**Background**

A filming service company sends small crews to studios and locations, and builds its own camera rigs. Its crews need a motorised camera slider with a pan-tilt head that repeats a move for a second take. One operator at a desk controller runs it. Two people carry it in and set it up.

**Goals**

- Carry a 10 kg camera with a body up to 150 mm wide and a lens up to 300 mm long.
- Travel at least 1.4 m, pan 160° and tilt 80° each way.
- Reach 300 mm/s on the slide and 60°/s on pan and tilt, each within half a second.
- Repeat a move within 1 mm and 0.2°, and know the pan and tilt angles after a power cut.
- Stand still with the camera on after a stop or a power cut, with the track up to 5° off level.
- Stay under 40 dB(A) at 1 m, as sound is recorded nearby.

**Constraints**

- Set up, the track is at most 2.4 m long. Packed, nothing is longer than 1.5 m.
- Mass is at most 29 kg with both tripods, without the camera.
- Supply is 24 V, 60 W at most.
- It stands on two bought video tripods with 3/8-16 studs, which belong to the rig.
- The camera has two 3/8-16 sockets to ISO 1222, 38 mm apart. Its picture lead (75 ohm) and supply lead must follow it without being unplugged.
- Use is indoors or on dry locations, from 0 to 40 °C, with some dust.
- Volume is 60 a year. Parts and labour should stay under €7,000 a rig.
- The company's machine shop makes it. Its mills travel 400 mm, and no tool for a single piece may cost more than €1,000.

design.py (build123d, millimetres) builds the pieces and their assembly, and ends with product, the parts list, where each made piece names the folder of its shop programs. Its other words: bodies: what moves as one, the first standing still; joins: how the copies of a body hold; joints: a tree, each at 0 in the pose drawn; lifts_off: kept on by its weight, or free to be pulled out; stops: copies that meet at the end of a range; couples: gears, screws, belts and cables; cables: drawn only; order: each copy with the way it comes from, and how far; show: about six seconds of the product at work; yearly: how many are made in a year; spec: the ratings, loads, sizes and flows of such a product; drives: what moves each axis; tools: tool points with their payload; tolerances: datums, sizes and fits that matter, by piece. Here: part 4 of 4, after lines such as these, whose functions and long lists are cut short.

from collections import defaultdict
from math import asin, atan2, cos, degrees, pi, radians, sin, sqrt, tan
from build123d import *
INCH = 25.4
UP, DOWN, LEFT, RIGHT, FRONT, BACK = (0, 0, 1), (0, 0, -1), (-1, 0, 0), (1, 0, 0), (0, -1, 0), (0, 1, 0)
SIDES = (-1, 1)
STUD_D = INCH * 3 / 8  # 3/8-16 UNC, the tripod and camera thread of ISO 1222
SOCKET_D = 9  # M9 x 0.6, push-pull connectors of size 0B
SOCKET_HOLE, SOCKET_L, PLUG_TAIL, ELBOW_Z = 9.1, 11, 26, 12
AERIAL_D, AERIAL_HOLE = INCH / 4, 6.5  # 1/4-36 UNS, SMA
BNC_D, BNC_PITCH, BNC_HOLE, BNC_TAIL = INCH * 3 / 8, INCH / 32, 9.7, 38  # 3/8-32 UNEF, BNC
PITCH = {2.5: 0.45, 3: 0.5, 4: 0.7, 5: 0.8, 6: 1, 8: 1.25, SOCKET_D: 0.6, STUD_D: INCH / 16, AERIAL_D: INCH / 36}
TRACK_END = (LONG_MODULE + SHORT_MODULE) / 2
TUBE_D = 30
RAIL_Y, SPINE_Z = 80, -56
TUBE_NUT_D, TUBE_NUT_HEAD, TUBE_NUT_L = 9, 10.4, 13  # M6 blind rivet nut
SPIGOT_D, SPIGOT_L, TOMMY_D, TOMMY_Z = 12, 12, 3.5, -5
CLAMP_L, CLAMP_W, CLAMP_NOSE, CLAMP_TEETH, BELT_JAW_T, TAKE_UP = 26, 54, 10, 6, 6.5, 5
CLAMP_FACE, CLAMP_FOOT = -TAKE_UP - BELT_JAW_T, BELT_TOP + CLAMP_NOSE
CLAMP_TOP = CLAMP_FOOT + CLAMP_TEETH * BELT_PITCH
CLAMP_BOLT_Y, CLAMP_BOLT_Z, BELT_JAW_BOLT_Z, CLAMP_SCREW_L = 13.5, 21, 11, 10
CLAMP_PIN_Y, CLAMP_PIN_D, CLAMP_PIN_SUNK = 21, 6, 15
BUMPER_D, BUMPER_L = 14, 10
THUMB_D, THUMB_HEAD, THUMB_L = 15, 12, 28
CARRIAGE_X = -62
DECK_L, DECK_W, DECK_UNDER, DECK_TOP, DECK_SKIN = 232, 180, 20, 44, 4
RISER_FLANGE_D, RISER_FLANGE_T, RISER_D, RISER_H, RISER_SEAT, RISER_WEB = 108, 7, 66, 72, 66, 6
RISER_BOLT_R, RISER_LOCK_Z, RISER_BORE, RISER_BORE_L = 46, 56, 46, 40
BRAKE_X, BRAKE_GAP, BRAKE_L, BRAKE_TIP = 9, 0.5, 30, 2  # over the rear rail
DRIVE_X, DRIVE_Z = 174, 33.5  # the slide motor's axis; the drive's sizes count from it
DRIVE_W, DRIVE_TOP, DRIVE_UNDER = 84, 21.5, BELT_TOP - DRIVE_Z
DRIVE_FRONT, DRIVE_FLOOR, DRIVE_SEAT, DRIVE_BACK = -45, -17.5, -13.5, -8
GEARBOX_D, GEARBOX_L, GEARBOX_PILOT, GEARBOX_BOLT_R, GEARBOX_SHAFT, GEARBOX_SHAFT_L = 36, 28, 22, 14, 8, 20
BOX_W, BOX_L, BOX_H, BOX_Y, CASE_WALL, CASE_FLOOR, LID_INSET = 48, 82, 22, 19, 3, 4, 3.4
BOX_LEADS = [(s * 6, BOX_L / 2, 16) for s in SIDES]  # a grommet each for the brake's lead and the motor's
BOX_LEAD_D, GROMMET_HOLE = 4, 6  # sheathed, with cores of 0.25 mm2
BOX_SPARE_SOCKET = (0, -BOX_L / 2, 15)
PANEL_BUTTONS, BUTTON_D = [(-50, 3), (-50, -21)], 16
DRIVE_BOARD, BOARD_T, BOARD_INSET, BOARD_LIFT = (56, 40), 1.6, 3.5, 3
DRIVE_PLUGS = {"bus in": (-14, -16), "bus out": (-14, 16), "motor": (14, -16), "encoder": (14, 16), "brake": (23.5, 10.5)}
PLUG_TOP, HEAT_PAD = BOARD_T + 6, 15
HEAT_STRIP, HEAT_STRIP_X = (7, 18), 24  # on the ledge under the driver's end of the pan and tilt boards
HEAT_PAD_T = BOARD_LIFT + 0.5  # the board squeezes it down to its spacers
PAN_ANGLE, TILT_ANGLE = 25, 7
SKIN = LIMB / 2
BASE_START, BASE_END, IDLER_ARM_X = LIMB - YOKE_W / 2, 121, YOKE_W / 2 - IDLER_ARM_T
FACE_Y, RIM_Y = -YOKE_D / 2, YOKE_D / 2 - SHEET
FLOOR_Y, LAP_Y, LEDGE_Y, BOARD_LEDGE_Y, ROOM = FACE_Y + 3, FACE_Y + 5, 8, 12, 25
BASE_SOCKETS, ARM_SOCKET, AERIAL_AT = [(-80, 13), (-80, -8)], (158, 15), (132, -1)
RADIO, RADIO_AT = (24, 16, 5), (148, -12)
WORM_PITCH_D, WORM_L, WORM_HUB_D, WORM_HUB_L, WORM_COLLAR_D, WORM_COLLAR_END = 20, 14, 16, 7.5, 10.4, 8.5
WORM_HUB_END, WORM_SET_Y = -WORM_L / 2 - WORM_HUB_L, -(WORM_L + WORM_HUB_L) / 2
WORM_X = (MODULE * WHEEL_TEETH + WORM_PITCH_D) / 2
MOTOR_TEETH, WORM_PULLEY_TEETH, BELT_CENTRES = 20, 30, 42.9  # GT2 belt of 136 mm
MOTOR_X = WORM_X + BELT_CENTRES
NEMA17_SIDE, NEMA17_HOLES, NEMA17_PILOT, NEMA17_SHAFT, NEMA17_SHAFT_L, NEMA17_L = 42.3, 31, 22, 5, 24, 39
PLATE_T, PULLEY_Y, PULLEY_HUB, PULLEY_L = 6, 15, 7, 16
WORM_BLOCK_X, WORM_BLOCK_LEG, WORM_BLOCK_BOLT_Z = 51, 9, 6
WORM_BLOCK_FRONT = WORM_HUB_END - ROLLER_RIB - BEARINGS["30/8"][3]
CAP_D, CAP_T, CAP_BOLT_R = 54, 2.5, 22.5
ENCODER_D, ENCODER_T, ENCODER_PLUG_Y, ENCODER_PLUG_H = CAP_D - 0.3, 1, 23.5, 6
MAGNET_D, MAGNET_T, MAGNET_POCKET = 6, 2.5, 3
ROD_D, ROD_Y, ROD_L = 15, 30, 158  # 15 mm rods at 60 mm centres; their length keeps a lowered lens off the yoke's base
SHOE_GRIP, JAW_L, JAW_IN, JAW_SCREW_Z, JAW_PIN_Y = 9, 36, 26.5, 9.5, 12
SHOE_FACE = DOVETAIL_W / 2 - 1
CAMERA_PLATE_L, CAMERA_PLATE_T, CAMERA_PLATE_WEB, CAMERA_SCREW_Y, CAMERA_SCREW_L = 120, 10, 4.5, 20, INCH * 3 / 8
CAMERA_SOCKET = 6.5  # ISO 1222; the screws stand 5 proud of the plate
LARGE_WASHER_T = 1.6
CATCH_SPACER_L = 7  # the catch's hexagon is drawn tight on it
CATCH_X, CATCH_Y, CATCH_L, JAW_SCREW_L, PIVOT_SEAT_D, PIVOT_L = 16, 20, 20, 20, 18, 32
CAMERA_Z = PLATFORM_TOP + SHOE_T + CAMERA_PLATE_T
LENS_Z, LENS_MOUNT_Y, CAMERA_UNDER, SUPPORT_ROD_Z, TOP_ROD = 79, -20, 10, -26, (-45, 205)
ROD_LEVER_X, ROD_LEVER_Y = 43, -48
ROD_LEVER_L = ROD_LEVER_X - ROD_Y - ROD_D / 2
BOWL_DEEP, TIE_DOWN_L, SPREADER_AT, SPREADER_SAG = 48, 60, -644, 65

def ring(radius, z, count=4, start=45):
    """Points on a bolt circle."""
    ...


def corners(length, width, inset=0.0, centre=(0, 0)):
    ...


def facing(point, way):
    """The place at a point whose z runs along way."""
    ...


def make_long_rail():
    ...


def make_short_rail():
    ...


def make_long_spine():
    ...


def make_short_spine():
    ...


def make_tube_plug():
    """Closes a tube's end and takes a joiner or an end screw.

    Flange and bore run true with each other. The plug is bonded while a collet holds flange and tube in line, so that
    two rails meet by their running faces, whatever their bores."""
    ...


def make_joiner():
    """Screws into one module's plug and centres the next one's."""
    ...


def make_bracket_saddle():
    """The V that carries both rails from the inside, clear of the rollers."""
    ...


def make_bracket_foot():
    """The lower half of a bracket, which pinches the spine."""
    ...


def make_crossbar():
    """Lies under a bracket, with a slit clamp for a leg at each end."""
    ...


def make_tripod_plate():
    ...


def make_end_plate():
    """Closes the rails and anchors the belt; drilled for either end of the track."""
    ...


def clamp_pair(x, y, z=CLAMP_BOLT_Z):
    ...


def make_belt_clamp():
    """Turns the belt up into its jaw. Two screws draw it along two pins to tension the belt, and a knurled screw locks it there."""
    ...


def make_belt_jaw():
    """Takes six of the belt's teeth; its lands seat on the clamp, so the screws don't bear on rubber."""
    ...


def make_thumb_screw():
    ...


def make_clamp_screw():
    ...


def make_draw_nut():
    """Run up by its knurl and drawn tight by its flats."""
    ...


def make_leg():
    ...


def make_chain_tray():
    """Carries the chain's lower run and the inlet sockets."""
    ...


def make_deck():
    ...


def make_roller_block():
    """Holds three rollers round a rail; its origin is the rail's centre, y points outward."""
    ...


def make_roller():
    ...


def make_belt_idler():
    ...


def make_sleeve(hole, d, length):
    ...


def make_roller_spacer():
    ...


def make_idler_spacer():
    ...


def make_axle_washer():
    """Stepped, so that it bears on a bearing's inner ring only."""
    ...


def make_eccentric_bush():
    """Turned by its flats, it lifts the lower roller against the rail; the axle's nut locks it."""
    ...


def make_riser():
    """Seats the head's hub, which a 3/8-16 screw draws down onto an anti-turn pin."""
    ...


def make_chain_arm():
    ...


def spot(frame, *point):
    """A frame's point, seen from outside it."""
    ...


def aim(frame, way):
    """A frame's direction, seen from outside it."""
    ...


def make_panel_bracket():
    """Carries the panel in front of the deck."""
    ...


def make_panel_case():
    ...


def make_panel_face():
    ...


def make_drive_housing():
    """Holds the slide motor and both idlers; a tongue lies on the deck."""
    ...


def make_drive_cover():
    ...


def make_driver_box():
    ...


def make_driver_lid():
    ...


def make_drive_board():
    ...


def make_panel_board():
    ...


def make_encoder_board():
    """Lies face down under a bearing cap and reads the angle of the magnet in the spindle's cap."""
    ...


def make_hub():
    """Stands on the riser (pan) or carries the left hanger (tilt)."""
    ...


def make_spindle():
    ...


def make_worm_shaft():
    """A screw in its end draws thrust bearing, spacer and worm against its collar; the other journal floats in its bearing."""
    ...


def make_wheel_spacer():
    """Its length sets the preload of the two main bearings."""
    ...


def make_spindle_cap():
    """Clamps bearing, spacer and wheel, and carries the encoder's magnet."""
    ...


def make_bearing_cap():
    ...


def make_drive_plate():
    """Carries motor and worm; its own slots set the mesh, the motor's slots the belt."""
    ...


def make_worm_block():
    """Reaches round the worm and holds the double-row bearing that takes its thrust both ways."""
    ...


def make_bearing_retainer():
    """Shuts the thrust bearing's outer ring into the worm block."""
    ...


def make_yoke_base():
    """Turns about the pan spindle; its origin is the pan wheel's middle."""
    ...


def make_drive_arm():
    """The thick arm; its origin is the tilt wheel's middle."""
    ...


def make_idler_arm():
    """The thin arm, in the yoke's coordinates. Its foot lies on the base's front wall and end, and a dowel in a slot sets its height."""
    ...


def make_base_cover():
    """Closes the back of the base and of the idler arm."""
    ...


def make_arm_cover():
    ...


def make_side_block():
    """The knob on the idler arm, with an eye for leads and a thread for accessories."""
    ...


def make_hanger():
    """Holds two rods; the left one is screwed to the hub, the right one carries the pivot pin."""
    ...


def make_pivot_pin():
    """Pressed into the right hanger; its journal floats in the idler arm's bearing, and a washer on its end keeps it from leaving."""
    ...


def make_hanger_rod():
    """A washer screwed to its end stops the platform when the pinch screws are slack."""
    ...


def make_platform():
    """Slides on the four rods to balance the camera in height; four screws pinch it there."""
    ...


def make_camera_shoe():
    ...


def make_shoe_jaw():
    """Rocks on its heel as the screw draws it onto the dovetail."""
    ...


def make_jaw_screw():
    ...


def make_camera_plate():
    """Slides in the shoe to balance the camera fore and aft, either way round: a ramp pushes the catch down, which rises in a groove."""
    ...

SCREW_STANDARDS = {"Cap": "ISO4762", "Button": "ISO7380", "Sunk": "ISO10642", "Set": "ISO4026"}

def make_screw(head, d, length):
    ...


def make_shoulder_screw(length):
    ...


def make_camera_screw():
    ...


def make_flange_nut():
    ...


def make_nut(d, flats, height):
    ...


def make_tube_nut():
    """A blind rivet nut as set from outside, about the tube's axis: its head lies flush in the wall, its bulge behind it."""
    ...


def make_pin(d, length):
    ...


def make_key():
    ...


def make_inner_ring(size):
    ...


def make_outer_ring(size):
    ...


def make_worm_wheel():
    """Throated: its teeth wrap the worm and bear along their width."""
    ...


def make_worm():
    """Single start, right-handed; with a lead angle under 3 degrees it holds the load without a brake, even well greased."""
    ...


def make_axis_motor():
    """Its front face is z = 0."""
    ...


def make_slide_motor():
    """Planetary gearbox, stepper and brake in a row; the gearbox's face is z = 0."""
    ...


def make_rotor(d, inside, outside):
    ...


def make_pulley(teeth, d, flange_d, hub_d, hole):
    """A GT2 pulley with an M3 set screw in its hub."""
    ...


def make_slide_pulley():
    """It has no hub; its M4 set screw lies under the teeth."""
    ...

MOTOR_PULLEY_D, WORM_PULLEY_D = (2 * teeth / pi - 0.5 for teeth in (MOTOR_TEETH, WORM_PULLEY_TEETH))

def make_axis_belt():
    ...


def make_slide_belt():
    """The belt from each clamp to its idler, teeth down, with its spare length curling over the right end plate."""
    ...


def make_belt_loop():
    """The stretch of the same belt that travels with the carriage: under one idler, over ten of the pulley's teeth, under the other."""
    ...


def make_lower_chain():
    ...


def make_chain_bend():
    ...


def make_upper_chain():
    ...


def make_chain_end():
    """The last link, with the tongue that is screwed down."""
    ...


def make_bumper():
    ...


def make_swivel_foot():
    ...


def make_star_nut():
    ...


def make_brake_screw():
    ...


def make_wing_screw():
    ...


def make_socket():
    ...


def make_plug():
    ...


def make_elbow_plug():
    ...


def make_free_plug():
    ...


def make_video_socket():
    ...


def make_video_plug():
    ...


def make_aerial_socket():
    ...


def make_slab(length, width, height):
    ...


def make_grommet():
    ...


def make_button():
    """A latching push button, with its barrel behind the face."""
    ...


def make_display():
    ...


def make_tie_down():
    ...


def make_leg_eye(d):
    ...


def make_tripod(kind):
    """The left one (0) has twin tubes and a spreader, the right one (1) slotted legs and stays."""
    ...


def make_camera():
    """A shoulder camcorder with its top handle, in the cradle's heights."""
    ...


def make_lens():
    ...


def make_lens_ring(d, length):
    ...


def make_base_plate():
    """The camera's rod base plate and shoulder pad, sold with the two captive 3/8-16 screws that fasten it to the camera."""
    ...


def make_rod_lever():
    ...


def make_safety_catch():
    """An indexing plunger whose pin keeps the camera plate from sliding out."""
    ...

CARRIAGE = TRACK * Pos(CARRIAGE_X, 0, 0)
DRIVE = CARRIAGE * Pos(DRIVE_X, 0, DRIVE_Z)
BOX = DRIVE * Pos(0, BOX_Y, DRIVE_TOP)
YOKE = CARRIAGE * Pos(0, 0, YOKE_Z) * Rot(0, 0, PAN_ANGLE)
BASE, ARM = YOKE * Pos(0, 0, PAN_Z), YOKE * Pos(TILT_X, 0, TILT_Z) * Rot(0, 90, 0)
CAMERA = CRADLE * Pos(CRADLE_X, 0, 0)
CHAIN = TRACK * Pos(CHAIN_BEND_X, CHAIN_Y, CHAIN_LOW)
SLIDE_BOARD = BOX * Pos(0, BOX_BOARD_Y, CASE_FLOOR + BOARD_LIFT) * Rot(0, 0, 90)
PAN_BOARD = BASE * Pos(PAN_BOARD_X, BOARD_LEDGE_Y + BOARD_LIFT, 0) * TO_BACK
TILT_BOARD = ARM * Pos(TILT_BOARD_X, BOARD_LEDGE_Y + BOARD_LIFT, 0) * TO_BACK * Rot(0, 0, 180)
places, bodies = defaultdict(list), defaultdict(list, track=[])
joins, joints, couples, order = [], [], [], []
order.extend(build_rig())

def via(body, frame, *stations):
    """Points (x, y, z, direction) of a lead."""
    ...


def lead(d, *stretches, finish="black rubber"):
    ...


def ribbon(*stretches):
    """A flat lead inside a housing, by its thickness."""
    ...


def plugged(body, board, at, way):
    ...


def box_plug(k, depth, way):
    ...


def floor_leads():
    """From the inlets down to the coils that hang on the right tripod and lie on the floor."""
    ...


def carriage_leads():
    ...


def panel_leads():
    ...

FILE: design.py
def drive_leads():
    slide, pan, tilt = (lambda name, way, b=body, at=board: plugged(b, at, DRIVE_PLUGS[name], way)
                        for body, board in (("carriage", SLIDE_BOARD), ("yoke", PAN_BOARD), ("yoke", TILT_BOARD)))
    inner, high, beside = FACE_Y + SOCKET_L, RIM_Y - 4, ROOM - 2
    to_motor = lambda limb, s: via("yoke", limb, (MOTOR_X, 16, s * beside, FRONT), (MOTOR_X, -12, s * beside, FRONT),
                                   (MOTOR_X, -22, s * NEMA17_SIDE / 2, (0, -1, -s * 0.4)))
    round_board = lambda limb, x, s: via("yoke", limb, (x, 8, s * beside, BACK), (x, 22, s * beside, BACK))
    from_socket = lambda limb, at, way=BACK: via("yoke", limb, (at[0], inner, at[1], way))
    to_radio = lambda x: via("yoke", ARM, (RADIO_AT[0] + x, FLOOR_Y + RADIO[2], RADIO_AT[1], FRONT))
    to_encoder = lambda seats: via("yoke", seats, (-10, high - 2, 19, RIGHT), (-3.5, high - 4, 13, (1, -0.5, 0)),
                                   (0, ENCODER_PLUG_Y, SKIN - CAP_T - ENCODER_T - ENCODER_PLUG_H, UP))
    grommet = lambda k, *depths: via("carriage", BOX * facing(BOX_LEADS[k], BACK), *[(0, 0, depth, UP) for depth in depths])
    stripped = -CASE_WALL - 2  # the sheath ends just inside the box, and the cores go on to the plug
    motor_back = DRIVE_SEAT + GEARBOX_L + NEMA17_L
    return [
        ribbon(box_plug(0, -SOCKET_L, -1), via("carriage", BOX, (4, -19, 17, BACK), (11, -10, 20, (1, 0.5, 0))), slide("bus in", DOWN)),
        ribbon(box_plug(1, -SOCKET_L, -1), via("carriage", BOX, (-10, -5, 20, (-1, -0.5, 0))), slide("bus out", DOWN)),
        ribbon(via("carriage", BOX * facing(BOX_SPARE_SOCKET, FRONT), (0, 0, -SOCKET_L, DOWN)), box_plug(0, -SOCKET_L, 1)),
        ribbon(slide("motor", UP), via("carriage", BOX, (11, 24, 20, (-1, 1, 0))), grommet(1, stripped)),
        lead(BOX_LEAD_D, grommet(1, stripped, 1),
             via("carriage", DRIVE, (11, motor_back + 20, 26, (0.4, 0, -1)), (16, motor_back + 7, 15, FRONT),
                 (16, motor_back, 15, FRONT))),
        ribbon(slide("brake", UP), via("carriage", BOX, (-7, 30, 19, (1, 1, 0))), grommet(0, stripped)),
        lead(BOX_LEAD_D, grommet(0, stripped, 1),
             via("carriage", DRIVE, (-6, motor_back + 20, 25, DOWN), (-6, motor_back + 17, 17, (0, -0.7, -1)))),
        ribbon(pan("encoder", UP), via("yoke", BASE, (-49, high - 2, 0, UP), (-40, high - 2, 18, RIGHT)), to_encoder(BASE)),
        ribbon(tilt("encoder", UP), via("yoke", ARM, (122, high + 2, 4, (-1, 0, -1)), (80, high + 2, -20, LEFT)),
               to_encoder(ARM * Rot(0, 180, 0))),
        ribbon(from_socket(BASE, BASE_SOCKETS[0]), round_board(BASE, -72, 1), via("yoke", BASE, (-77, high, 19.5, (-1, 0, -0.7))),
               pan("bus in", DOWN)),
        ribbon(from_socket(BASE, BASE_SOCKETS[1]), via("yoke", BASE, (-81, inner + 10, 2.5, UP)),
               from_socket(BASE, BASE_SOCKETS[0], FRONT)),
        ribbon(from_socket(ARM, ARM_SOCKET), via("yoke", ARM, (157, inner + 10, 2, DOWN)), to_radio(8)),
        lead(1.1, via("yoke", ARM, (AERIAL_AT[0], FACE_Y + 6, AERIAL_AT[1], BACK), (135, inner + 4, -6, (1, 0, -1))), to_radio(-8)),
        ribbon(pan("motor", UP), via("yoke", BASE, (-45, high, 20, RIGHT), (62, high, 20, RIGHT)), to_motor(BASE, 1)),
        ribbon(pan("bus out", UP), via("yoke", BASE, (-85, high, -8, (-0.4, 0, 1)), (BASE_START, high, 10, LEFT)),
               via("yoke", ARM, (266, high, 4, LEFT), (176, high, 4, LEFT), (162, high, -9, (-0.3, 0, -1))), tilt("bus in", DOWN)),
        ribbon(from_socket(ARM, ARM_SOCKET), round_board(ARM, 150, 1), via("yoke", ARM, (155, high, 19.5, (1, 0, -0.7))),
               tilt("bus out", DOWN)),
        ribbon(tilt("motor", UP), via("yoke", ARM, (123, high, -13, LEFT), (98, high, -13, LEFT)), to_motor(ARM, -1))]


def copies(name, piece):
    return [place * piece for place in places[name]]


if __name__ == "__main__":
    assembly = Compound(children=[
        *copies("Long rail", make_long_rail()),  # Long rail
        *copies("Short rail", make_short_rail()),  # Short rail
        *copies("Long spine", make_long_spine()),  # Long spine
        *copies("Short spine", make_short_spine()),  # Short spine
        *copies("Tube plug", make_tube_plug()),  # Tube plug
        *copies("Tube nut", make_tube_nut()),  # Tube nut
        *copies("Joiner", make_joiner()),  # Joiner
        *copies("Bracket saddle", make_bracket_saddle()),  # Bracket saddle
        *copies("Bracket foot", make_bracket_foot()),  # Bracket foot
        *copies("Crossbar", make_crossbar()),  # Crossbar
        *copies("Tripod plate", make_tripod_plate()),  # Tripod plate
        *copies("End plate", make_end_plate()),  # End plate
        *copies("Belt clamp", make_belt_clamp()),  # Belt clamp
        *copies("Belt jaw", make_belt_jaw()),  # Belt jaw
        *copies("Clamp screw", make_clamp_screw()),  # Clamp screw
        *copies("Thumb screw", make_thumb_screw()),  # Thumb screw
        *copies("Draw nut", make_draw_nut()),  # Draw nut
        *copies("Leg", make_leg()),  # Leg
        *copies("Chain tray", make_chain_tray()),  # Chain tray
        *copies("Deck", make_deck()),  # Deck
        *copies("Roller block", make_roller_block()),  # Roller block
        *copies("Roller", make_roller()),  # Roller
        *copies("Roller spacer", make_roller_spacer()),  # Roller spacer
        *copies("Axle washer", make_axle_washer()),  # Axle washer
        *copies("Eccentric bush", make_eccentric_bush()),  # Eccentric bush
        *copies("Riser", make_riser()),  # Riser
        *copies("Chain arm", make_chain_arm()),  # Chain arm
        *copies("Panel bracket", make_panel_bracket()),  # Panel bracket
        *copies("Panel case", make_panel_case()),  # Panel case
        *copies("Panel face", make_panel_face()),  # Panel face
        *copies("Panel board", make_panel_board()),  # Panel board
        *copies("Drive housing", make_drive_housing()),  # Drive housing
        *copies("Drive cover", make_drive_cover()),  # Drive cover
        *copies("Belt idler", make_belt_idler()),  # Belt idler
        *copies("Idler spacer", make_idler_spacer()),  # Idler spacer
        *copies("Driver box", make_driver_box()),  # Driver box
        *copies("Driver lid", make_driver_lid()),  # Driver lid
        *copies("Drive board", make_drive_board()),  # Drive board
        *copies("Encoder board", make_encoder_board()),  # Encoder board
        *copies("Hub", make_hub()),  # Hub
        *copies("Spindle", make_spindle()),  # Spindle
        *copies("Worm wheel", make_worm_wheel()),  # Worm wheel
        *copies("Worm", make_worm()),  # Worm
        *copies("Worm shaft", make_worm_shaft()),  # Worm shaft
        *copies("Wheel spacer", make_wheel_spacer()),  # Wheel spacer
        *copies("Spindle cap", make_spindle_cap()),  # Spindle cap
        *copies("Bearing cap", make_bearing_cap()),  # Bearing cap
        *copies("Drive plate", make_drive_plate()),  # Drive plate
        *copies("Worm block", make_worm_block()),  # Worm block
        *copies("Bearing retainer", make_bearing_retainer()),  # Bearing retainer
        *copies("Yoke base", make_yoke_base()),  # Yoke base
        *copies("Drive arm", make_drive_arm()),  # Drive arm
        *copies("Idler arm", make_idler_arm()),  # Idler arm
        *copies("Base cover", make_base_cover()),  # Base cover
        *copies("Arm cover", make_arm_cover()),  # Arm cover
        *copies("Side block", make_side_block()),  # Side block
        *copies("Hanger", make_hanger()),  # Hanger
        *copies("Pivot pin", make_pivot_pin()),  # Pivot pin
        *copies("Hanger rod", make_hanger_rod()),  # Hanger rod
        *copies("Platform", make_platform()),  # Platform
        *copies("Camera shoe", make_camera_shoe()),  # Camera shoe
        *copies("Shoe jaw", make_shoe_jaw()),  # Shoe jaw
        *copies("Jaw screw", make_jaw_screw()),  # Jaw screw
        *copies("Camera plate", make_camera_plate()),  # Camera plate
        *copies("Slide motor", make_slide_motor()),  # Slide motor
        *copies("Slide rotor", make_rotor(GEARBOX_SHAFT, GEARBOX_L - 4, GEARBOX_SHAFT_L)),  # Slide rotor
        *copies("Slide pulley", make_slide_pulley()),  # Slide pulley
        *copies("Slide belt", make_slide_belt()),  # Slide belt
        *copies("Belt loop", make_belt_loop()),  # Belt loop
        *copies("Axis motor", make_axis_motor()),  # Axis motor
        *copies("Axis rotor", make_rotor(NEMA17_SHAFT, NEMA17_L - 4, NEMA17_SHAFT_L)),  # Axis rotor
        *copies("Motor pulley", make_pulley(MOTOR_TEETH, MOTOR_PULLEY_D, 16, 15, NEMA17_SHAFT)),  # Motor pulley
        *copies("Worm pulley", make_pulley(WORM_PULLEY_TEETH, WORM_PULLEY_D, 22, 17, 8)),  # Worm pulley
        *copies("Axis belt", make_axis_belt()),  # Axis belt
        *copies("Magnet", make_pin(MAGNET_D, MAGNET_T)),  # Magnet
        *copies("Lower chain", make_lower_chain()),  # Lower chain
        *copies("Chain bend", make_chain_bend()),  # Chain bend
        *copies("Upper chain", make_upper_chain()),  # Upper chain
        *copies("Chain end", make_chain_end()),  # Chain end
        *copies("Pivot washer", make_sleeve(6.4, 18, LARGE_WASHER_T)),  # Pivot washer
        *copies("Bumper", make_bumper()),  # Bumper
        *copies("Swivel foot", make_swivel_foot()),  # Swivel foot
        *copies("Star nut", make_star_nut()),  # Star nut
        *copies("Brake screw", make_brake_screw()),  # Brake screw
        *copies("Wing screw", make_wing_screw()),  # Wing screw
        *copies("Safety catch", make_safety_catch()),  # Safety catch
        *copies("Catch spacer", make_sleeve(6.2, 12, CATCH_SPACER_L)),  # Catch spacer
        *copies("Socket", make_socket()),  # Socket
        *copies("Plug", make_plug()),  # Plug
        *copies("Supply socket", make_socket()),  # Supply socket
        *copies("Supply plug", make_plug()),  # Supply plug
        *copies("Camera socket", make_socket()),  # Camera socket
        *copies("Camera plug", make_plug()),  # Camera plug
        *copies("Video socket", make_video_socket()),  # Video socket
        *copies("Video plug", make_video_plug()),  # Video plug
        *copies("Video nut", make_nut(BNC_D, INCH / 2, 2)),  # Video nut
        *copies("Elbow plug", make_elbow_plug()),  # Elbow plug
        *copies("Free plug", make_free_plug()),  # Free plug
        *copies("Socket nut", make_nut(SOCKET_D, 11, 2)),  # Socket nut
        *copies("Aerial nut", make_nut(AERIAL_D, 8, 2)),  # Aerial nut
        *copies("Aerial socket", make_aerial_socket()),  # Aerial socket
        *copies("Radio", make_slab(*RADIO)),  # Radio
        *copies("Heat pad", make_slab(HEAT_PAD, HEAT_PAD, HEAT_PAD_T)),  # Heat pad
        *copies("Heat strip", make_slab(*HEAT_STRIP, HEAT_PAD_T)),  # Heat strip
        *copies("Grommet", make_grommet()),  # Grommet
        *copies("Push button", make_button()),  # Push button
        *copies("Button nut", make_nut(BUTTON_D, 19, 2.5)),  # Button nut
        *copies("Display", make_display()),  # Display
        *copies("Board spacer", make_sleeve(3.2, 6, BOARD_LIFT)),  # Board spacer
        *copies("Key", make_key()),  # Key
        *copies("Dowel 3x10", make_pin(3, 10)),  # Dowel 3x10
        *copies("Dowel 4x12", make_pin(4, 12)),  # Dowel 4x12
        *copies("Dowel 4x20", make_pin(4, 20)),  # Dowel 4x20
        *copies("Dowel 6x40", make_pin(CLAMP_PIN_D, 40)),  # Dowel 6x40
        *copies("Draw rod 110", make_pin(6, -110)),  # Draw rod 110
        *copies("Draw rod 150", make_pin(6, -150)),  # Draw rod 150
        *copies("Shoulder screw 8x30", make_shoulder_screw(30)),  # Shoulder screw 8x30
        *copies("Shoulder screw 8x35", make_shoulder_screw(35)),  # Shoulder screw 8x35
        *copies("Shoulder screw 8x40", make_shoulder_screw(40)),  # Shoulder screw 8x40
        *copies("Flange nut", make_flange_nut()),  # Flange nut
        *copies("Brass nut", make_flange_nut()),  # Brass nut
        *copies("Nut M3", make_nut(3, 5.5, 2.4)),  # Nut M3
        *copies("Washer M5", make_sleeve(5.3, 10, 1)),  # Washer M5
        *copies("Head screw", make_screw("Cap", STUD_D, INCH * 7 / 8)),  # Head screw
        *copies("Camera screw", make_camera_screw()),  # Camera screw
        *copies("Left tripod", make_tripod(0)),  # Left tripod
        *copies("Right tripod", make_tripod(1)),  # Right tripod
        *copies("Leg eye 9", make_leg_eye(9)),  # Leg eye 9
        *copies("Leg eye 15", make_leg_eye(15)),  # Leg eye 15
        *copies("Tie-down screw", make_tie_down()),  # Tie-down screw
        *copies("Camera", make_camera()),  # Camera
        *copies("Camera base", make_base_plate()),  # Camera base
        *copies("Lens", make_lens()),  # Lens
        *copies("Lens barrel", make_lens_ring(108, 40)),  # Lens barrel
        *copies("Lens ring", make_lens_ring(96, 22)),  # Lens ring
        *copies("Support rod", make_sleeve(11, ROD_D, 150)),  # Support rod
        *copies("Top rod", make_sleeve(11, ROD_D, 108)),  # Top rod
        *copies("Rod lever", make_rod_lever()),  # Rod lever
        *copies("Button screw M2.5x8", make_screw("Button", 2.5, 8)),  # Button screw M2.5x8
        *copies("Button screw M3x8", make_screw("Button", 3, 8)),  # Button screw M3x8
        *copies("Button screw M3x12", make_screw("Button", 3, 12)),  # Button screw M3x12
        *copies("Button screw M4x10", make_screw("Button", 4, 10)),  # Button screw M4x10
        *copies("Button screw M5x10", make_screw("Button", 5, 10)),  # Button screw M5x10
        *copies("Button screw M5x16", make_screw("Button", 5, 16)),  # Button screw M5x16
        *copies("Button screw M5x30", make_screw("Button", 5, 30)),  # Button screw M5x30
        *copies("Button screw M6x12", make_screw("Button", 6, 12)),  # Button screw M6x12
        *copies("Button screw M6x25", make_screw("Button", 6, 25)),  # Button screw M6x25
        *copies("Cap screw M3x10", make_screw("Cap", 3, 10)),  # Cap screw M3x10
        *copies("Cap screw M3x12", make_screw("Cap", 3, 12)),  # Cap screw M3x12
        *copies("Cap screw M3x8", make_screw("Cap", 3, 8)),  # Cap screw M3x8
        *copies("Cap screw M4x10", make_screw("Cap", 4, 10)),  # Cap screw M4x10
        *copies("Cap screw M4x14", make_screw("Cap", 4, 14)),  # Cap screw M4x14
        *copies("Cap screw M4x20", make_screw("Cap", 4, 20)),  # Cap screw M4x20
        *copies("Cap screw M4x25", make_screw("Cap", 4, 25)),  # Cap screw M4x25
        *copies("Cap screw M4x40", make_screw("Cap", 4, 40)),  # Cap screw M4x40
        *copies("Cap screw M5x16", make_screw("Cap", 5, 16)),  # Cap screw M5x16
        *copies("Cap screw M5x30", make_screw("Cap", 5, 30)),  # Cap screw M5x30
        *copies("Cap screw M5x45", make_screw("Cap", 5, 45)),  # Cap screw M5x45
        *copies("Cap screw M6x50", make_screw("Cap", 6, 50)),  # Cap screw M6x50
        *copies("Cap screw M8x35", make_screw("Cap", 8, 35)),  # Cap screw M8x35
        *copies("Inner ring 608", make_inner_ring("608")),  # Inner ring 608
        *copies("Inner ring 30/8", make_inner_ring("30/8")),  # Inner ring 30/8
        *copies("Inner ring 6805", make_inner_ring("6805")),  # Inner ring 6805
        *copies("Inner ring 6807", make_inner_ring("6807")),  # Inner ring 6807
        *copies("Inner ring 688", make_inner_ring("688")),  # Inner ring 688
        *copies("Inner ring 6902", make_inner_ring("6902")),  # Inner ring 6902
        *copies("Outer ring 608", make_outer_ring("608")),  # Outer ring 608
        *copies("Outer ring 30/8", make_outer_ring("30/8")),  # Outer ring 30/8
        *copies("Outer ring 6805", make_outer_ring("6805")),  # Outer ring 6805
        *copies("Outer ring 6807", make_outer_ring("6807")),  # Outer ring 6807
        *copies("Outer ring 688", make_outer_ring("688")),  # Outer ring 688
        *copies("Outer ring 6902", make_outer_ring("6902")),  # Outer ring 6902
        *copies("Set screw M3x4", make_screw("Set", 3, 4)),  # Set screw M3x4
        *copies("Set screw M4x5", make_screw("Set", 4, 5)),  # Set screw M4x5
        *copies("Sunk screw M3x10", make_screw("Sunk", 3, 10)),  # Sunk screw M3x10
        *copies("Sunk screw M4x12", make_screw("Sunk", 4, 12)),  # Sunk screw M4x12
        *copies("Sunk screw M4x16", make_screw("Sunk", 4, 16)),  # Sunk screw M4x16
        *copies("Sunk screw M4x25", make_screw("Sunk", 4, 25)),  # Sunk screw M4x25
        *copies("Sunk screw M5x16", make_screw("Sunk", 5, 16)),  # Sunk screw M5x16
        *copies("Sunk screw M6x50", make_screw("Sunk", 6, 50)),  # Sunk screw M6x50
    ])


# ---------------------------------------------------------------- product

BLACK = {"material": "aluminium 6061-T6", "finish": "black anodised"}
HARD = {"material": "aluminium 6061-T6", "finish": "#38383c anodised"}
BARE = {"material": "aluminium 6061-T6", "finish": "aluminium"}
COVER = {"material": "aluminium 5052-H32", "finish": "black anodised"}
PALE = {"material": "aluminium 5052-H32", "finish": "aluminium"}
STAINLESS = {"material": "stainless steel 303", "finish": "stainless steel"}
BLACKENED = {"material": "free-cutting steel 11SMnPb30", "finish": "blackened steel"}
SHAFT = {"material": "alloy steel 42CrMo4", "finish": "blackened steel"}
ACETAL = {"material": "acetal (POM)", "finish": "white plastic"}
BOARD = {"material": "FR4", "finish": "green plastic"}


def made(stuff, *names):
    return {name: {"folder": name.lower().replace(" ", "_"), **stuff, **({"threads": THREADS[name]} if name in THREADS else {})}
            for name in names}


def bought(what, grams, finish="black plastic", material="aluminium", **more):
    return {"bought": what, "grams": grams, "finish": finish, "material": material, **more}


def thread(male, d, start, end, pitch=None):
    return {"male": male, "d": d, "pitch": pitch or PITCH[d], "from": start, "to": end}


def on_axis(male, d, z0, z1, pitch=None):
    return [thread(male, d, (0, 0, z0), (0, 0, z1), pitch)]


THREADS = {  # where made pieces screw together
    "Tube plug": on_axis(False, 8, -SPIGOT_L, -SPIGOT_L - 14),
    "Joiner": on_axis(True, 8, SPIGOT_L + 2.5, SPIGOT_L + 12),
    "Thumb screw": on_axis(True, 5, -2, -THUMB_L),
    "Jaw screw": on_axis(True, 5, -2, -JAW_SCREW_L),
    "Clamp screw": on_axis(True, 5, -2, -CLAMP_SCREW_L),
    "Belt clamp": [thread(False, 5, (x, y, CLAMP_TOP), (x, y, z)) for x, y, z in clamp_pair((CLAMP_FACE - CLAMP_L) / 2, CLAMP_PIN_Y)],
    "Riser": [thread(False, 5, (RISER_D / 2 - 12, 0, RISER_LOCK_Z), (8, 0, RISER_LOCK_Z))],
    "Camera shoe": [thread(False, 5, (SHOE_FACE, 0, JAW_SCREW_Z), (SHOE_FACE - 13, 0, JAW_SCREW_Z))],
}
SLIDE_MOTOR = "stepper motor NEMA 17, 0.45 Nm, 2 A, with planetary gearbox 5:1 and spring-applied brake 0.3 Nm, 24 V 5 W"
AXIS_MOTOR = "stepper motor NEMA 17, 0.45 Nm, 1.5 A, shaft 5 x 24"
THRUST_BEARING = "double-row angular contact ball bearing 30/8-2RS, 8 x 22 x 11"
OPEN_BELT = "open toothed belt HTD 5M, 15 wide, neoprene with glass cords"
DRAG_CHAIN = "cable drag chain 12 x 24, 1.4 m, with end brackets"
CONNECTOR = "push-pull connector 0B, 4 poles, key G, 7 A: socket and plug"
SUPPLY_CONNECTOR = "push-pull connector 0B, 2 poles, key A, 10 A: socket and plug"
CAMERA_CONNECTOR = "push-pull connector 0B, 3 poles, key B, 8 A: socket and plug"
VIDEO_CONNECTOR = "BNC connector 75 ohm: bulkhead socket with nut, and plug"
AERIAL = "SMA bulkhead socket with nut"
BUTTON = "latching push button switch 16 mm, 24 V 5 A, with nut"
RIGHT_TRIPOD = "heavy video tripod with stays"
CAMERA_KIT = "cinema camera with zoom lens"
BRIGHT = {"finish": "stainless steel"}
STEEL = {**BRIGHT, "material": "steel"}
BRAKE_TURN = 360 * BRAKE_GAP / PITCH[8]
SLIDE_RANGE = [CLAMP_L + BUMPER_L + DECK_L / 2 - TRACK_END - CARRIAGE_X,
               TRACK_END - CLAMP_L - BUMPER_L - DRIVE_X - DRIVE_W / 2 - CARRIAGE_X]

product = {
    "name": "Motorised camera slider with pan-tilt head",
    "yearly": 60,
    "pieces": {
        **made(HARD, "Long rail", "Short rail"),
        **made(BLACK, "Long spine", "Short spine", "Bracket saddle", "Bracket foot", "Crossbar", "Tripod plate", "End plate",
               "Belt clamp", "Leg", "Chain tray", "Deck", "Roller block", "Riser", "Panel bracket", "Panel case", "Drive housing",
               "Driver box", "Hub", "Yoke base", "Drive arm", "Idler arm", "Side block", "Hanger", "Hanger rod", "Platform",
               "Camera shoe", "Shoe jaw", "Camera plate", "Belt jaw"),
        **made(BARE, "Tube plug", "Draw nut", "Belt idler", "Drive plate", "Worm block"),
        **made(STAINLESS, "Joiner", "Roller spacer", "Axle washer", "Eccentric bush", "Idler spacer", "Wheel spacer",
               "Spindle cap", "Pivot pin"),
        **made(BLACKENED, "Thumb screw", "Clamp screw", "Jaw screw"),
        **made(ACETAL, "Roller"),
        **made(COVER, "Chain arm", "Drive cover", "Driver lid", "Bearing cap", "Base cover", "Arm cover"),
        **made(PALE, "Panel face", "Bearing retainer"),
        **made(BOARD, "Panel board", "Drive board", "Encoder board"),
        **made(SHAFT, "Spindle", "Worm shaft"),
        "Worm wheel": bought("stock throated worm wheel, module 1, 50 teeth, CuSn12, bore 25 H7 with keyway", 180, "bronze",
                             "phosphor bronze"),
        "Worm": bought("stock worm, module 1, one start, pitch diameter 20, case-hardened and ground, bore 8", 37, **STEEL,
                       threads=[thread(False, 3, (WORM_HUB_D / 2, 0, WORM_SET_Y), (3.5, 0, WORM_SET_Y))]),
        "Magnet": bought("encoder magnet 6 x 2.5, magnetised across its diameter", 0.5, **STEEL),
        "Tube nut": bought("blind rivet nut M6, small countersunk head, knurled", 4, **STEEL, set=True,
                           threads=on_axis(False, 6, TUBE_D / 2 - 5, TUBE_D / 2 - TUBE_NUT_L)),
        "Slide motor": bought(SLIDE_MOTOR, 610, "black paint", "steel",
                              threads=[thread(False, 3, (x, y, 0), (x, y, z)) for x, y, z in ring(GEARBOX_BOLT_R, -6)]),
        "Slide rotor": bought(SLIDE_MOTOR, 18, **STEEL),
        "Axis motor": bought(AXIS_MOTOR, 272, "black paint", "steel",
                             threads=[thread(False, 3, (x, y, 0), (x, y, -5)) for x, y in corners(NEMA17_HOLES, NEMA17_HOLES)]),
        "Axis rotor": bought(AXIS_MOTOR, 8, **STEEL),
        "Slide pulley": bought("pulley HTD 5M, 16 teeth", 18, "aluminium", threads=[thread(False, 4, (10, 0, 0), (3.5, 0, 0))]),
        "Motor pulley": bought("pulley GT2, 20 teeth", 6, "aluminium",
                               threads=[thread(False, 3, (7.5, 0, PULLEY_HUB / 2), (2, 0, PULLEY_HUB / 2))]),
        "Worm pulley": bought("pulley GT2, 30 teeth", 9, "aluminium",
                              threads=[thread(False, 3, (8.5, 0, PULLEY_HUB / 2), (3.5, 0, PULLEY_HUB / 2))]),
        "Slide belt": bought(OPEN_BELT, 125, "black rubber", "rubber CR"),
        "Belt loop": bought(OPEN_BELT, 8, "black rubber", "rubber CR"),
        "Axis belt": bought("toothed belt GT2, 136 long, 6 wide", 2, "black rubber", "rubber"),
        "Lower chain": bought(DRAG_CHAIN, 110, material="PA6"),
        "Chain bend": bought(DRAG_CHAIN, 100, material="PA6"),
        "Upper chain": bought(DRAG_CHAIN, 50, material="PA6"),
        "Chain end": bought(DRAG_CHAIN, 7, material="PA6"),
        "Pivot washer": bought("large washer ISO 7093 M6", 2.8, **STEEL),
        "Free plug": bought("bayonet plug, 4 poles", 10, "blackened steel", "brass"),
        "Bumper": bought("rubber buffer 14 x 10 with M4 stud", 3, "black rubber", "rubber", threads=on_axis(True, 4, 0, -6)),
        "Swivel foot": bought("swivel levelling foot M8, pad 54", 45, material="steel", threads=on_axis(True, 8, -3, 18)),
        "Star nut": bought("star knob M4, female", 7, material="brass", threads=on_axis(False, 4, 0, 12)),
        "Brake screw": bought("star knob screw M8 x 32, knob 32, with polyurethane tip", 22, material="steel",
                              threads=on_axis(True, 8, 0, -BRAKE_L)),
        "Wing screw": bought("wing knob screw M5 x 30", 8, material="steel", threads=on_axis(True, 5, 0, -30)),
        "Safety catch": bought("indexing plunger M6 with pull ring, pin 4 x 4", 8, "blackened steel", "steel",
                               threads=on_axis(True, 6, 0, CATCH_L)),
        "Catch spacer": bought("stainless spacer sleeve 6.2 x 12 x 7", 4.6, **STEEL),
        "Socket": bought(CONNECTOR, 4, "chrome", "brass", threads=on_axis(True, SOCKET_D, 0, -SOCKET_L)),
        "Socket nut": bought("nut M9 x 0.6 for a 0B socket", 0.7, "chrome", "brass", threads=on_axis(False, SOCKET_D, 0, 2)),
        "Plug": bought(CONNECTOR, 8, material="brass"),
        "Elbow plug": bought(CONNECTOR, 12, material="brass"),
        "Supply socket": bought(SUPPLY_CONNECTOR, 4, "chrome", "brass", threads=on_axis(True, SOCKET_D, 0, -SOCKET_L)),
        "Supply plug": bought(SUPPLY_CONNECTOR, 8, material="brass"),
        "Camera socket": bought(CAMERA_CONNECTOR, 4, "chrome", "brass", threads=on_axis(True, SOCKET_D, 0, -SOCKET_L)),
        "Camera plug": bought(CAMERA_CONNECTOR, 8, material="brass"),
        "Video socket": bought(VIDEO_CONNECTOR, 8, "chrome", "brass", threads=on_axis(True, BNC_D, 0, -SOCKET_L, BNC_PITCH)),
        "Video nut": bought(VIDEO_CONNECTOR, 1, "chrome", "brass", threads=on_axis(False, BNC_D, 0, 2, BNC_PITCH)),
        "Video plug": bought(VIDEO_CONNECTOR, 12, material="brass"),
        "Aerial socket": bought(AERIAL, 4, "brass", "brass", threads=on_axis(True, AERIAL_D, 0, -6)),
        "Aerial nut": bought(AERIAL, 0.4, "brass", "brass", threads=on_axis(False, AERIAL_D, 0, 2)),
        "Heat pad": bought("self-adhesive soft thermal gap pad 15 x 15 x 3.5, 5 W/mK", 2.4, "grey plastic", "silicone"),
        "Heat strip": bought("self-adhesive soft thermal gap pad 7 x 18 x 3.5, 5 W/mK", 1.3, "grey plastic", "silicone"),
        "Radio": bought("radio modem module 2.4 GHz, RS-485, 24 V 0.5 W", 5),
        "Grommet": bought("cable grommet 6 x 3, bore 4", 0.2, "black rubber", "rubber"),
        "Push button": bought(BUTTON, 10, "#30388a plastic", "brass", threads=on_axis(True, BUTTON_D, 0, -10, 1)),
        "Button nut": bought(BUTTON, 2, **STEEL, threads=on_axis(False, BUTTON_D, 0, 2.5, 1)),
        "Display": bought("OLED display module 1.5 inch, I2C, 5 V 0.2 W", 12, material="glass"),
        "Board spacer": bought("nylon spacer 3.2 x 6 x 3", 0.1, "white plastic", "PA6"),
        "Key": bought("parallel key DIN 6885 A 8 x 7 x 14", 5, **STEEL),
        "Shoulder screw 8x30": bought("shoulder screw ISO 7379 8 x 30", 19, **STEEL, threads=on_axis(True, 6, -30, -41)),
        "Shoulder screw 8x35": bought("shoulder screw ISO 7379 8 x 35", 21, **STEEL, threads=on_axis(True, 6, -35, -46)),
        "Shoulder screw 8x40": bought("shoulder screw ISO 7379 8 x 40", 23, **STEEL, threads=on_axis(True, 6, -40, -51)),
        "Flange nut": bought("flange nut DIN 6923 M6", 3.5, **STEEL, threads=on_axis(False, 6, 0, 6)),
        "Brass nut": bought("brass flange nut DIN 6923 M6", 3.7, "brass", "brass", threads=on_axis(False, 6, 0, 6)),
        "Head screw": bought("socket cap screw 3/8-16 x 7/8", 22, **STEEL, threads=on_axis(True, STUD_D, 0, -INCH * 7 / 8)),
        "Camera screw": bought("camera screw 3/8-16 x 3/8", 11, **STEEL, threads=on_axis(True, STUD_D, 0, -CAMERA_SCREW_L)),
        "Nut M3": {"bought": "ISO4032 M3"},
        "Washer M5": {"bought": "ISO7089 M5"},
        **{f"Draw rod {length}": {"bought": f"ROD M6x{length}"} for length in (110, 150)},
        **{f"Dowel {size}": {"bought": f"ISO2338 {size}"} for size in ("3x10", "4x12", "4x20", "6x40")},
        **{name: {"bought": f"{SCREW_STANDARDS[name.split()[0]]} {name.split()[-1]}", **({} if "Button" in name else BRIGHT)}
           for name in places if " screw M" in name},
        **{f"{which} ring {size}": {"bought": f"BEARING {size}"} for which in ("Inner", "Outer")
           for size in ("608", "688", "6805", "6902")},
        "Inner ring 30/8": bought(THRUST_BEARING, 6, **STEEL),
        "Outer ring 30/8": bought(THRUST_BEARING, 14, **STEEL),
        "Inner ring 6807": bought("sealed ball bearing 6807, 35 x 47 x 7", 10, **STEEL),
        "Outer ring 6807": bought("sealed ball bearing 6807, 35 x 47 x 7", 19, **STEEL),
        "Left tripod": bought("twin-tube video tripod with spreader", 3900, "black paint"),
        "Right tripod": bought(RIGHT_TRIPOD, 4800, "black paint"),
        "Leg eye 9": bought(RIGHT_TRIPOD, 0.7, **STEEL),
        "Leg eye 15": bought(RIGHT_TRIPOD, 2, **STEEL),
        "Tie-down screw": bought("tripod tie-down knob 3/8-16", 140, material="steel", threads=on_axis(True, STUD_D, 30, TIE_DOWN_L)),
        "Camera": bought(CAMERA_KIT, 4200, prop=True),
        "Camera base": bought("camera base plate for 15 mm rods", 800, "black paint",
                              threads=[thread(False, STUD_D, *[(0, s * CAMERA_SCREW_Y, CAMERA_Z + z) for z in (0, CAMERA_SOCKET)])
                                       for s in SIDES]
                              + [thread(False, 4, *[(s * (ROD_LEVER_X - x), ROD_LEVER_Y, SUPPORT_ROD_Z) for x in (0, ROD_LEVER_L + 0.5)])
                                 for s in SIDES]),
        "Lens": bought(CAMERA_KIT, 1500, prop=True),
        "Lens barrel": bought(CAMERA_KIT, 150, "aluminium", prop=True),
        "Lens ring": bought(CAMERA_KIT, 40, "grey paint", prop=True),
        "Support rod": bought("lens support rod 15 x 150", 33, "aluminium"),
        "Top rod": bought(CAMERA_KIT, 24, "aluminium", prop=True),
        "Rod lever": bought("wing screw M4 for a rod clamp", 3, "#b01820 paint", threads=on_axis(True, 4, 1, -ROD_LEVER_L)),
    },
    "bodies": dict(bodies),
    "joins": joins,
    "joints": [
        {"name": "slide", "type": "slide", "on": "track", "moves": "carriage", "at": CARRIAGE.position, "axis": RIGHT,
         "range": SLIDE_RANGE},
        {"name": "pan", "type": "hinge", "on": "carriage", "moves": "yoke", "at": BASE.position, "axis": UP,
         "range": [-180 - PAN_ANGLE, 180 - PAN_ANGLE]},
        {"name": "tilt", "type": "hinge", "on": "yoke", "moves": "cradle", "at": ARM.position, "axis": aim(YOKE, RIGHT),
         "range": [-80 - TILT_ANGLE, 80 - TILT_ANGLE]},
        {"name": "brake", "type": "screw", "on": "carriage", "moves": "brake", "at": spot(CARRIAGE, BRAKE_X, RAIL_Y, DECK_TOP),
         "axis": DOWN, "pitch": PITCH[8], "range": [0, BRAKE_TURN]},
        {"name": "chain bend", "type": "slide", "on": "track", "moves": "chain bend", "at": CHAIN.position, "axis": RIGHT,
         "range": [end / 2 for end in SLIDE_RANGE], "lifts_off": True},
        *joints,
    ],
    "stops": [
        {"joint": "slide", "at": SLIDE_RANGE[0], "between": ["Deck-1", "Bumper-1"]},
        {"joint": "slide", "at": SLIDE_RANGE[1], "between": ["Drive housing-1", "Bumper-2"]},
        {"joint": "brake", "at": BRAKE_TURN, "between": ["Brake screw-1", "Long rail-2"]},
    ],
    # The chain's upper run moves its bend at half the carriage's speed.
    "couples": [*couples, {"follows": "chain bend", "drive": "slide", "ratio": 0.5, "between": ["Chain bend-1", "Upper chain-1"]}],

    # Slide: 0.45 Nm through 5 to 1 at 90% on a pitch radius of 12.7 mm, half of it at top speed; 0.08 mm a full step.
    # Its brake holds 118 N. Pan and tilt: 0.45 Nm through 75 to 1 at 33%.
    "drives": [
        {"joint": "slide", "by": ["Slide motor-1", "Slide rotor-1"], "rated": 70, "peak": 140, "speed": 300, "brake": True},
        {"joint": "pan", "by": ["Axis motor-1", "Axis rotor-1"], "rated": 6, "peak": 10, "speed": 60},
        {"joint": "tilt", "by": ["Axis motor-2", "Axis rotor-2"], "rated": 6, "peak": 10, "speed": 60},
    ],
    "tools": [{"on": "Camera plate-1", "at": spot(CAMERA, 0, 0, 30), "payload_kg": 10}],
    # 24 V, 3 A: outside supply > inlet 1 (2 poles) > chain > panel board (fuse, diode) > power button > stop button > the bus leads.
    # 5 V, 0.1 A: a regulator on the panel board and on each drive board, for controller, transceiver, and display or encoder.
    # RS-485: desk controller > inlet 2 > chain > panel board > slide board, and > pan board > tilt board.
    # Slide motor, 2 A a phase: TMC2226 on the board in the driver box, by the lead through its grommet; a pad leads its heat to the box.
    # Pan and tilt motors, 1.5 A a phase: TMC2226 on the boards in base and drive arm, by the ribbons under the covers; a strip under
    # each board leads the driver's heat to the limb.
    # Slide brake, 24 V 0.2 A: a transistor on the slide board lifts it while the driver is on; a stop or a loss of power applies it.
    # Pan and tilt encoders, 5 V: absolute over a turn, on I2C by a ribbon to their drive boards. The taught limits are angles on them,
    # so they hold after a stop, a stall or a loss of power, and a drive that lags its encoder is switched off.
    # The slide is homed by its driver's stall sensing at a bumper.
    # The slide board passes the bus on, through the chain, to inlet 5; the radio in the drive arm hangs on it too.
    # Video and camera supply: inlet 3 (BNC, coaxial lead) and inlet 4 (3 poles) > chain > camera.
    # The spare sockets on the yoke pass the bus on to the camera's remote socket and to a free plug for a lens drive.
    # On each board, only the drives' bus leads, which have the same pin-out, share a kind of plug.
    "cables": [*floor_leads(), *carriage_leads(), *panel_leads(), *drive_leads()],
    # The dowel puts the worm's two bearings in line: in both pieces its hole is placed from the bearing's seat.
    "tolerances": {
        name: {"general": "ISO 2768-mK", "datums": [(WORM_BLOCK_X, LEDGE_Y, 11), (WORM_X, seat_y, 0), (WORM_BLOCK_X, pin_y, 0)],
               "features": [{"at": (WORM_X, seat_y, 0), "size": "H7", "position": 0.025},
                            {"at": (WORM_BLOCK_X, pin_y, 0), "size": "H7", "position": 0.02}]}
        for name, seat_y, pin_y in (("Worm block", WORM_BLOCK_FRONT + 5, LEDGE_Y - 3), ("Drive plate", LEDGE_Y + 3, LEDGE_Y + 3))},
    "order": order,
    "show": [
        {"move": {"slide": -450, "pan": 20, "tilt": 8}, "seconds": 2.2},
        {"move": {"slide": 350, "pan": -60, "tilt": -25}, "seconds": 3.8},
        {"move": {"slide": 0, "pan": 0, "tilt": 0}, "seconds": 1.8},
    ],
    # The rig draws 60 W at most, from an outside supply of 120 W.
    "spec": {"grams": 33700, "volts": 24, "watts": 60},
}
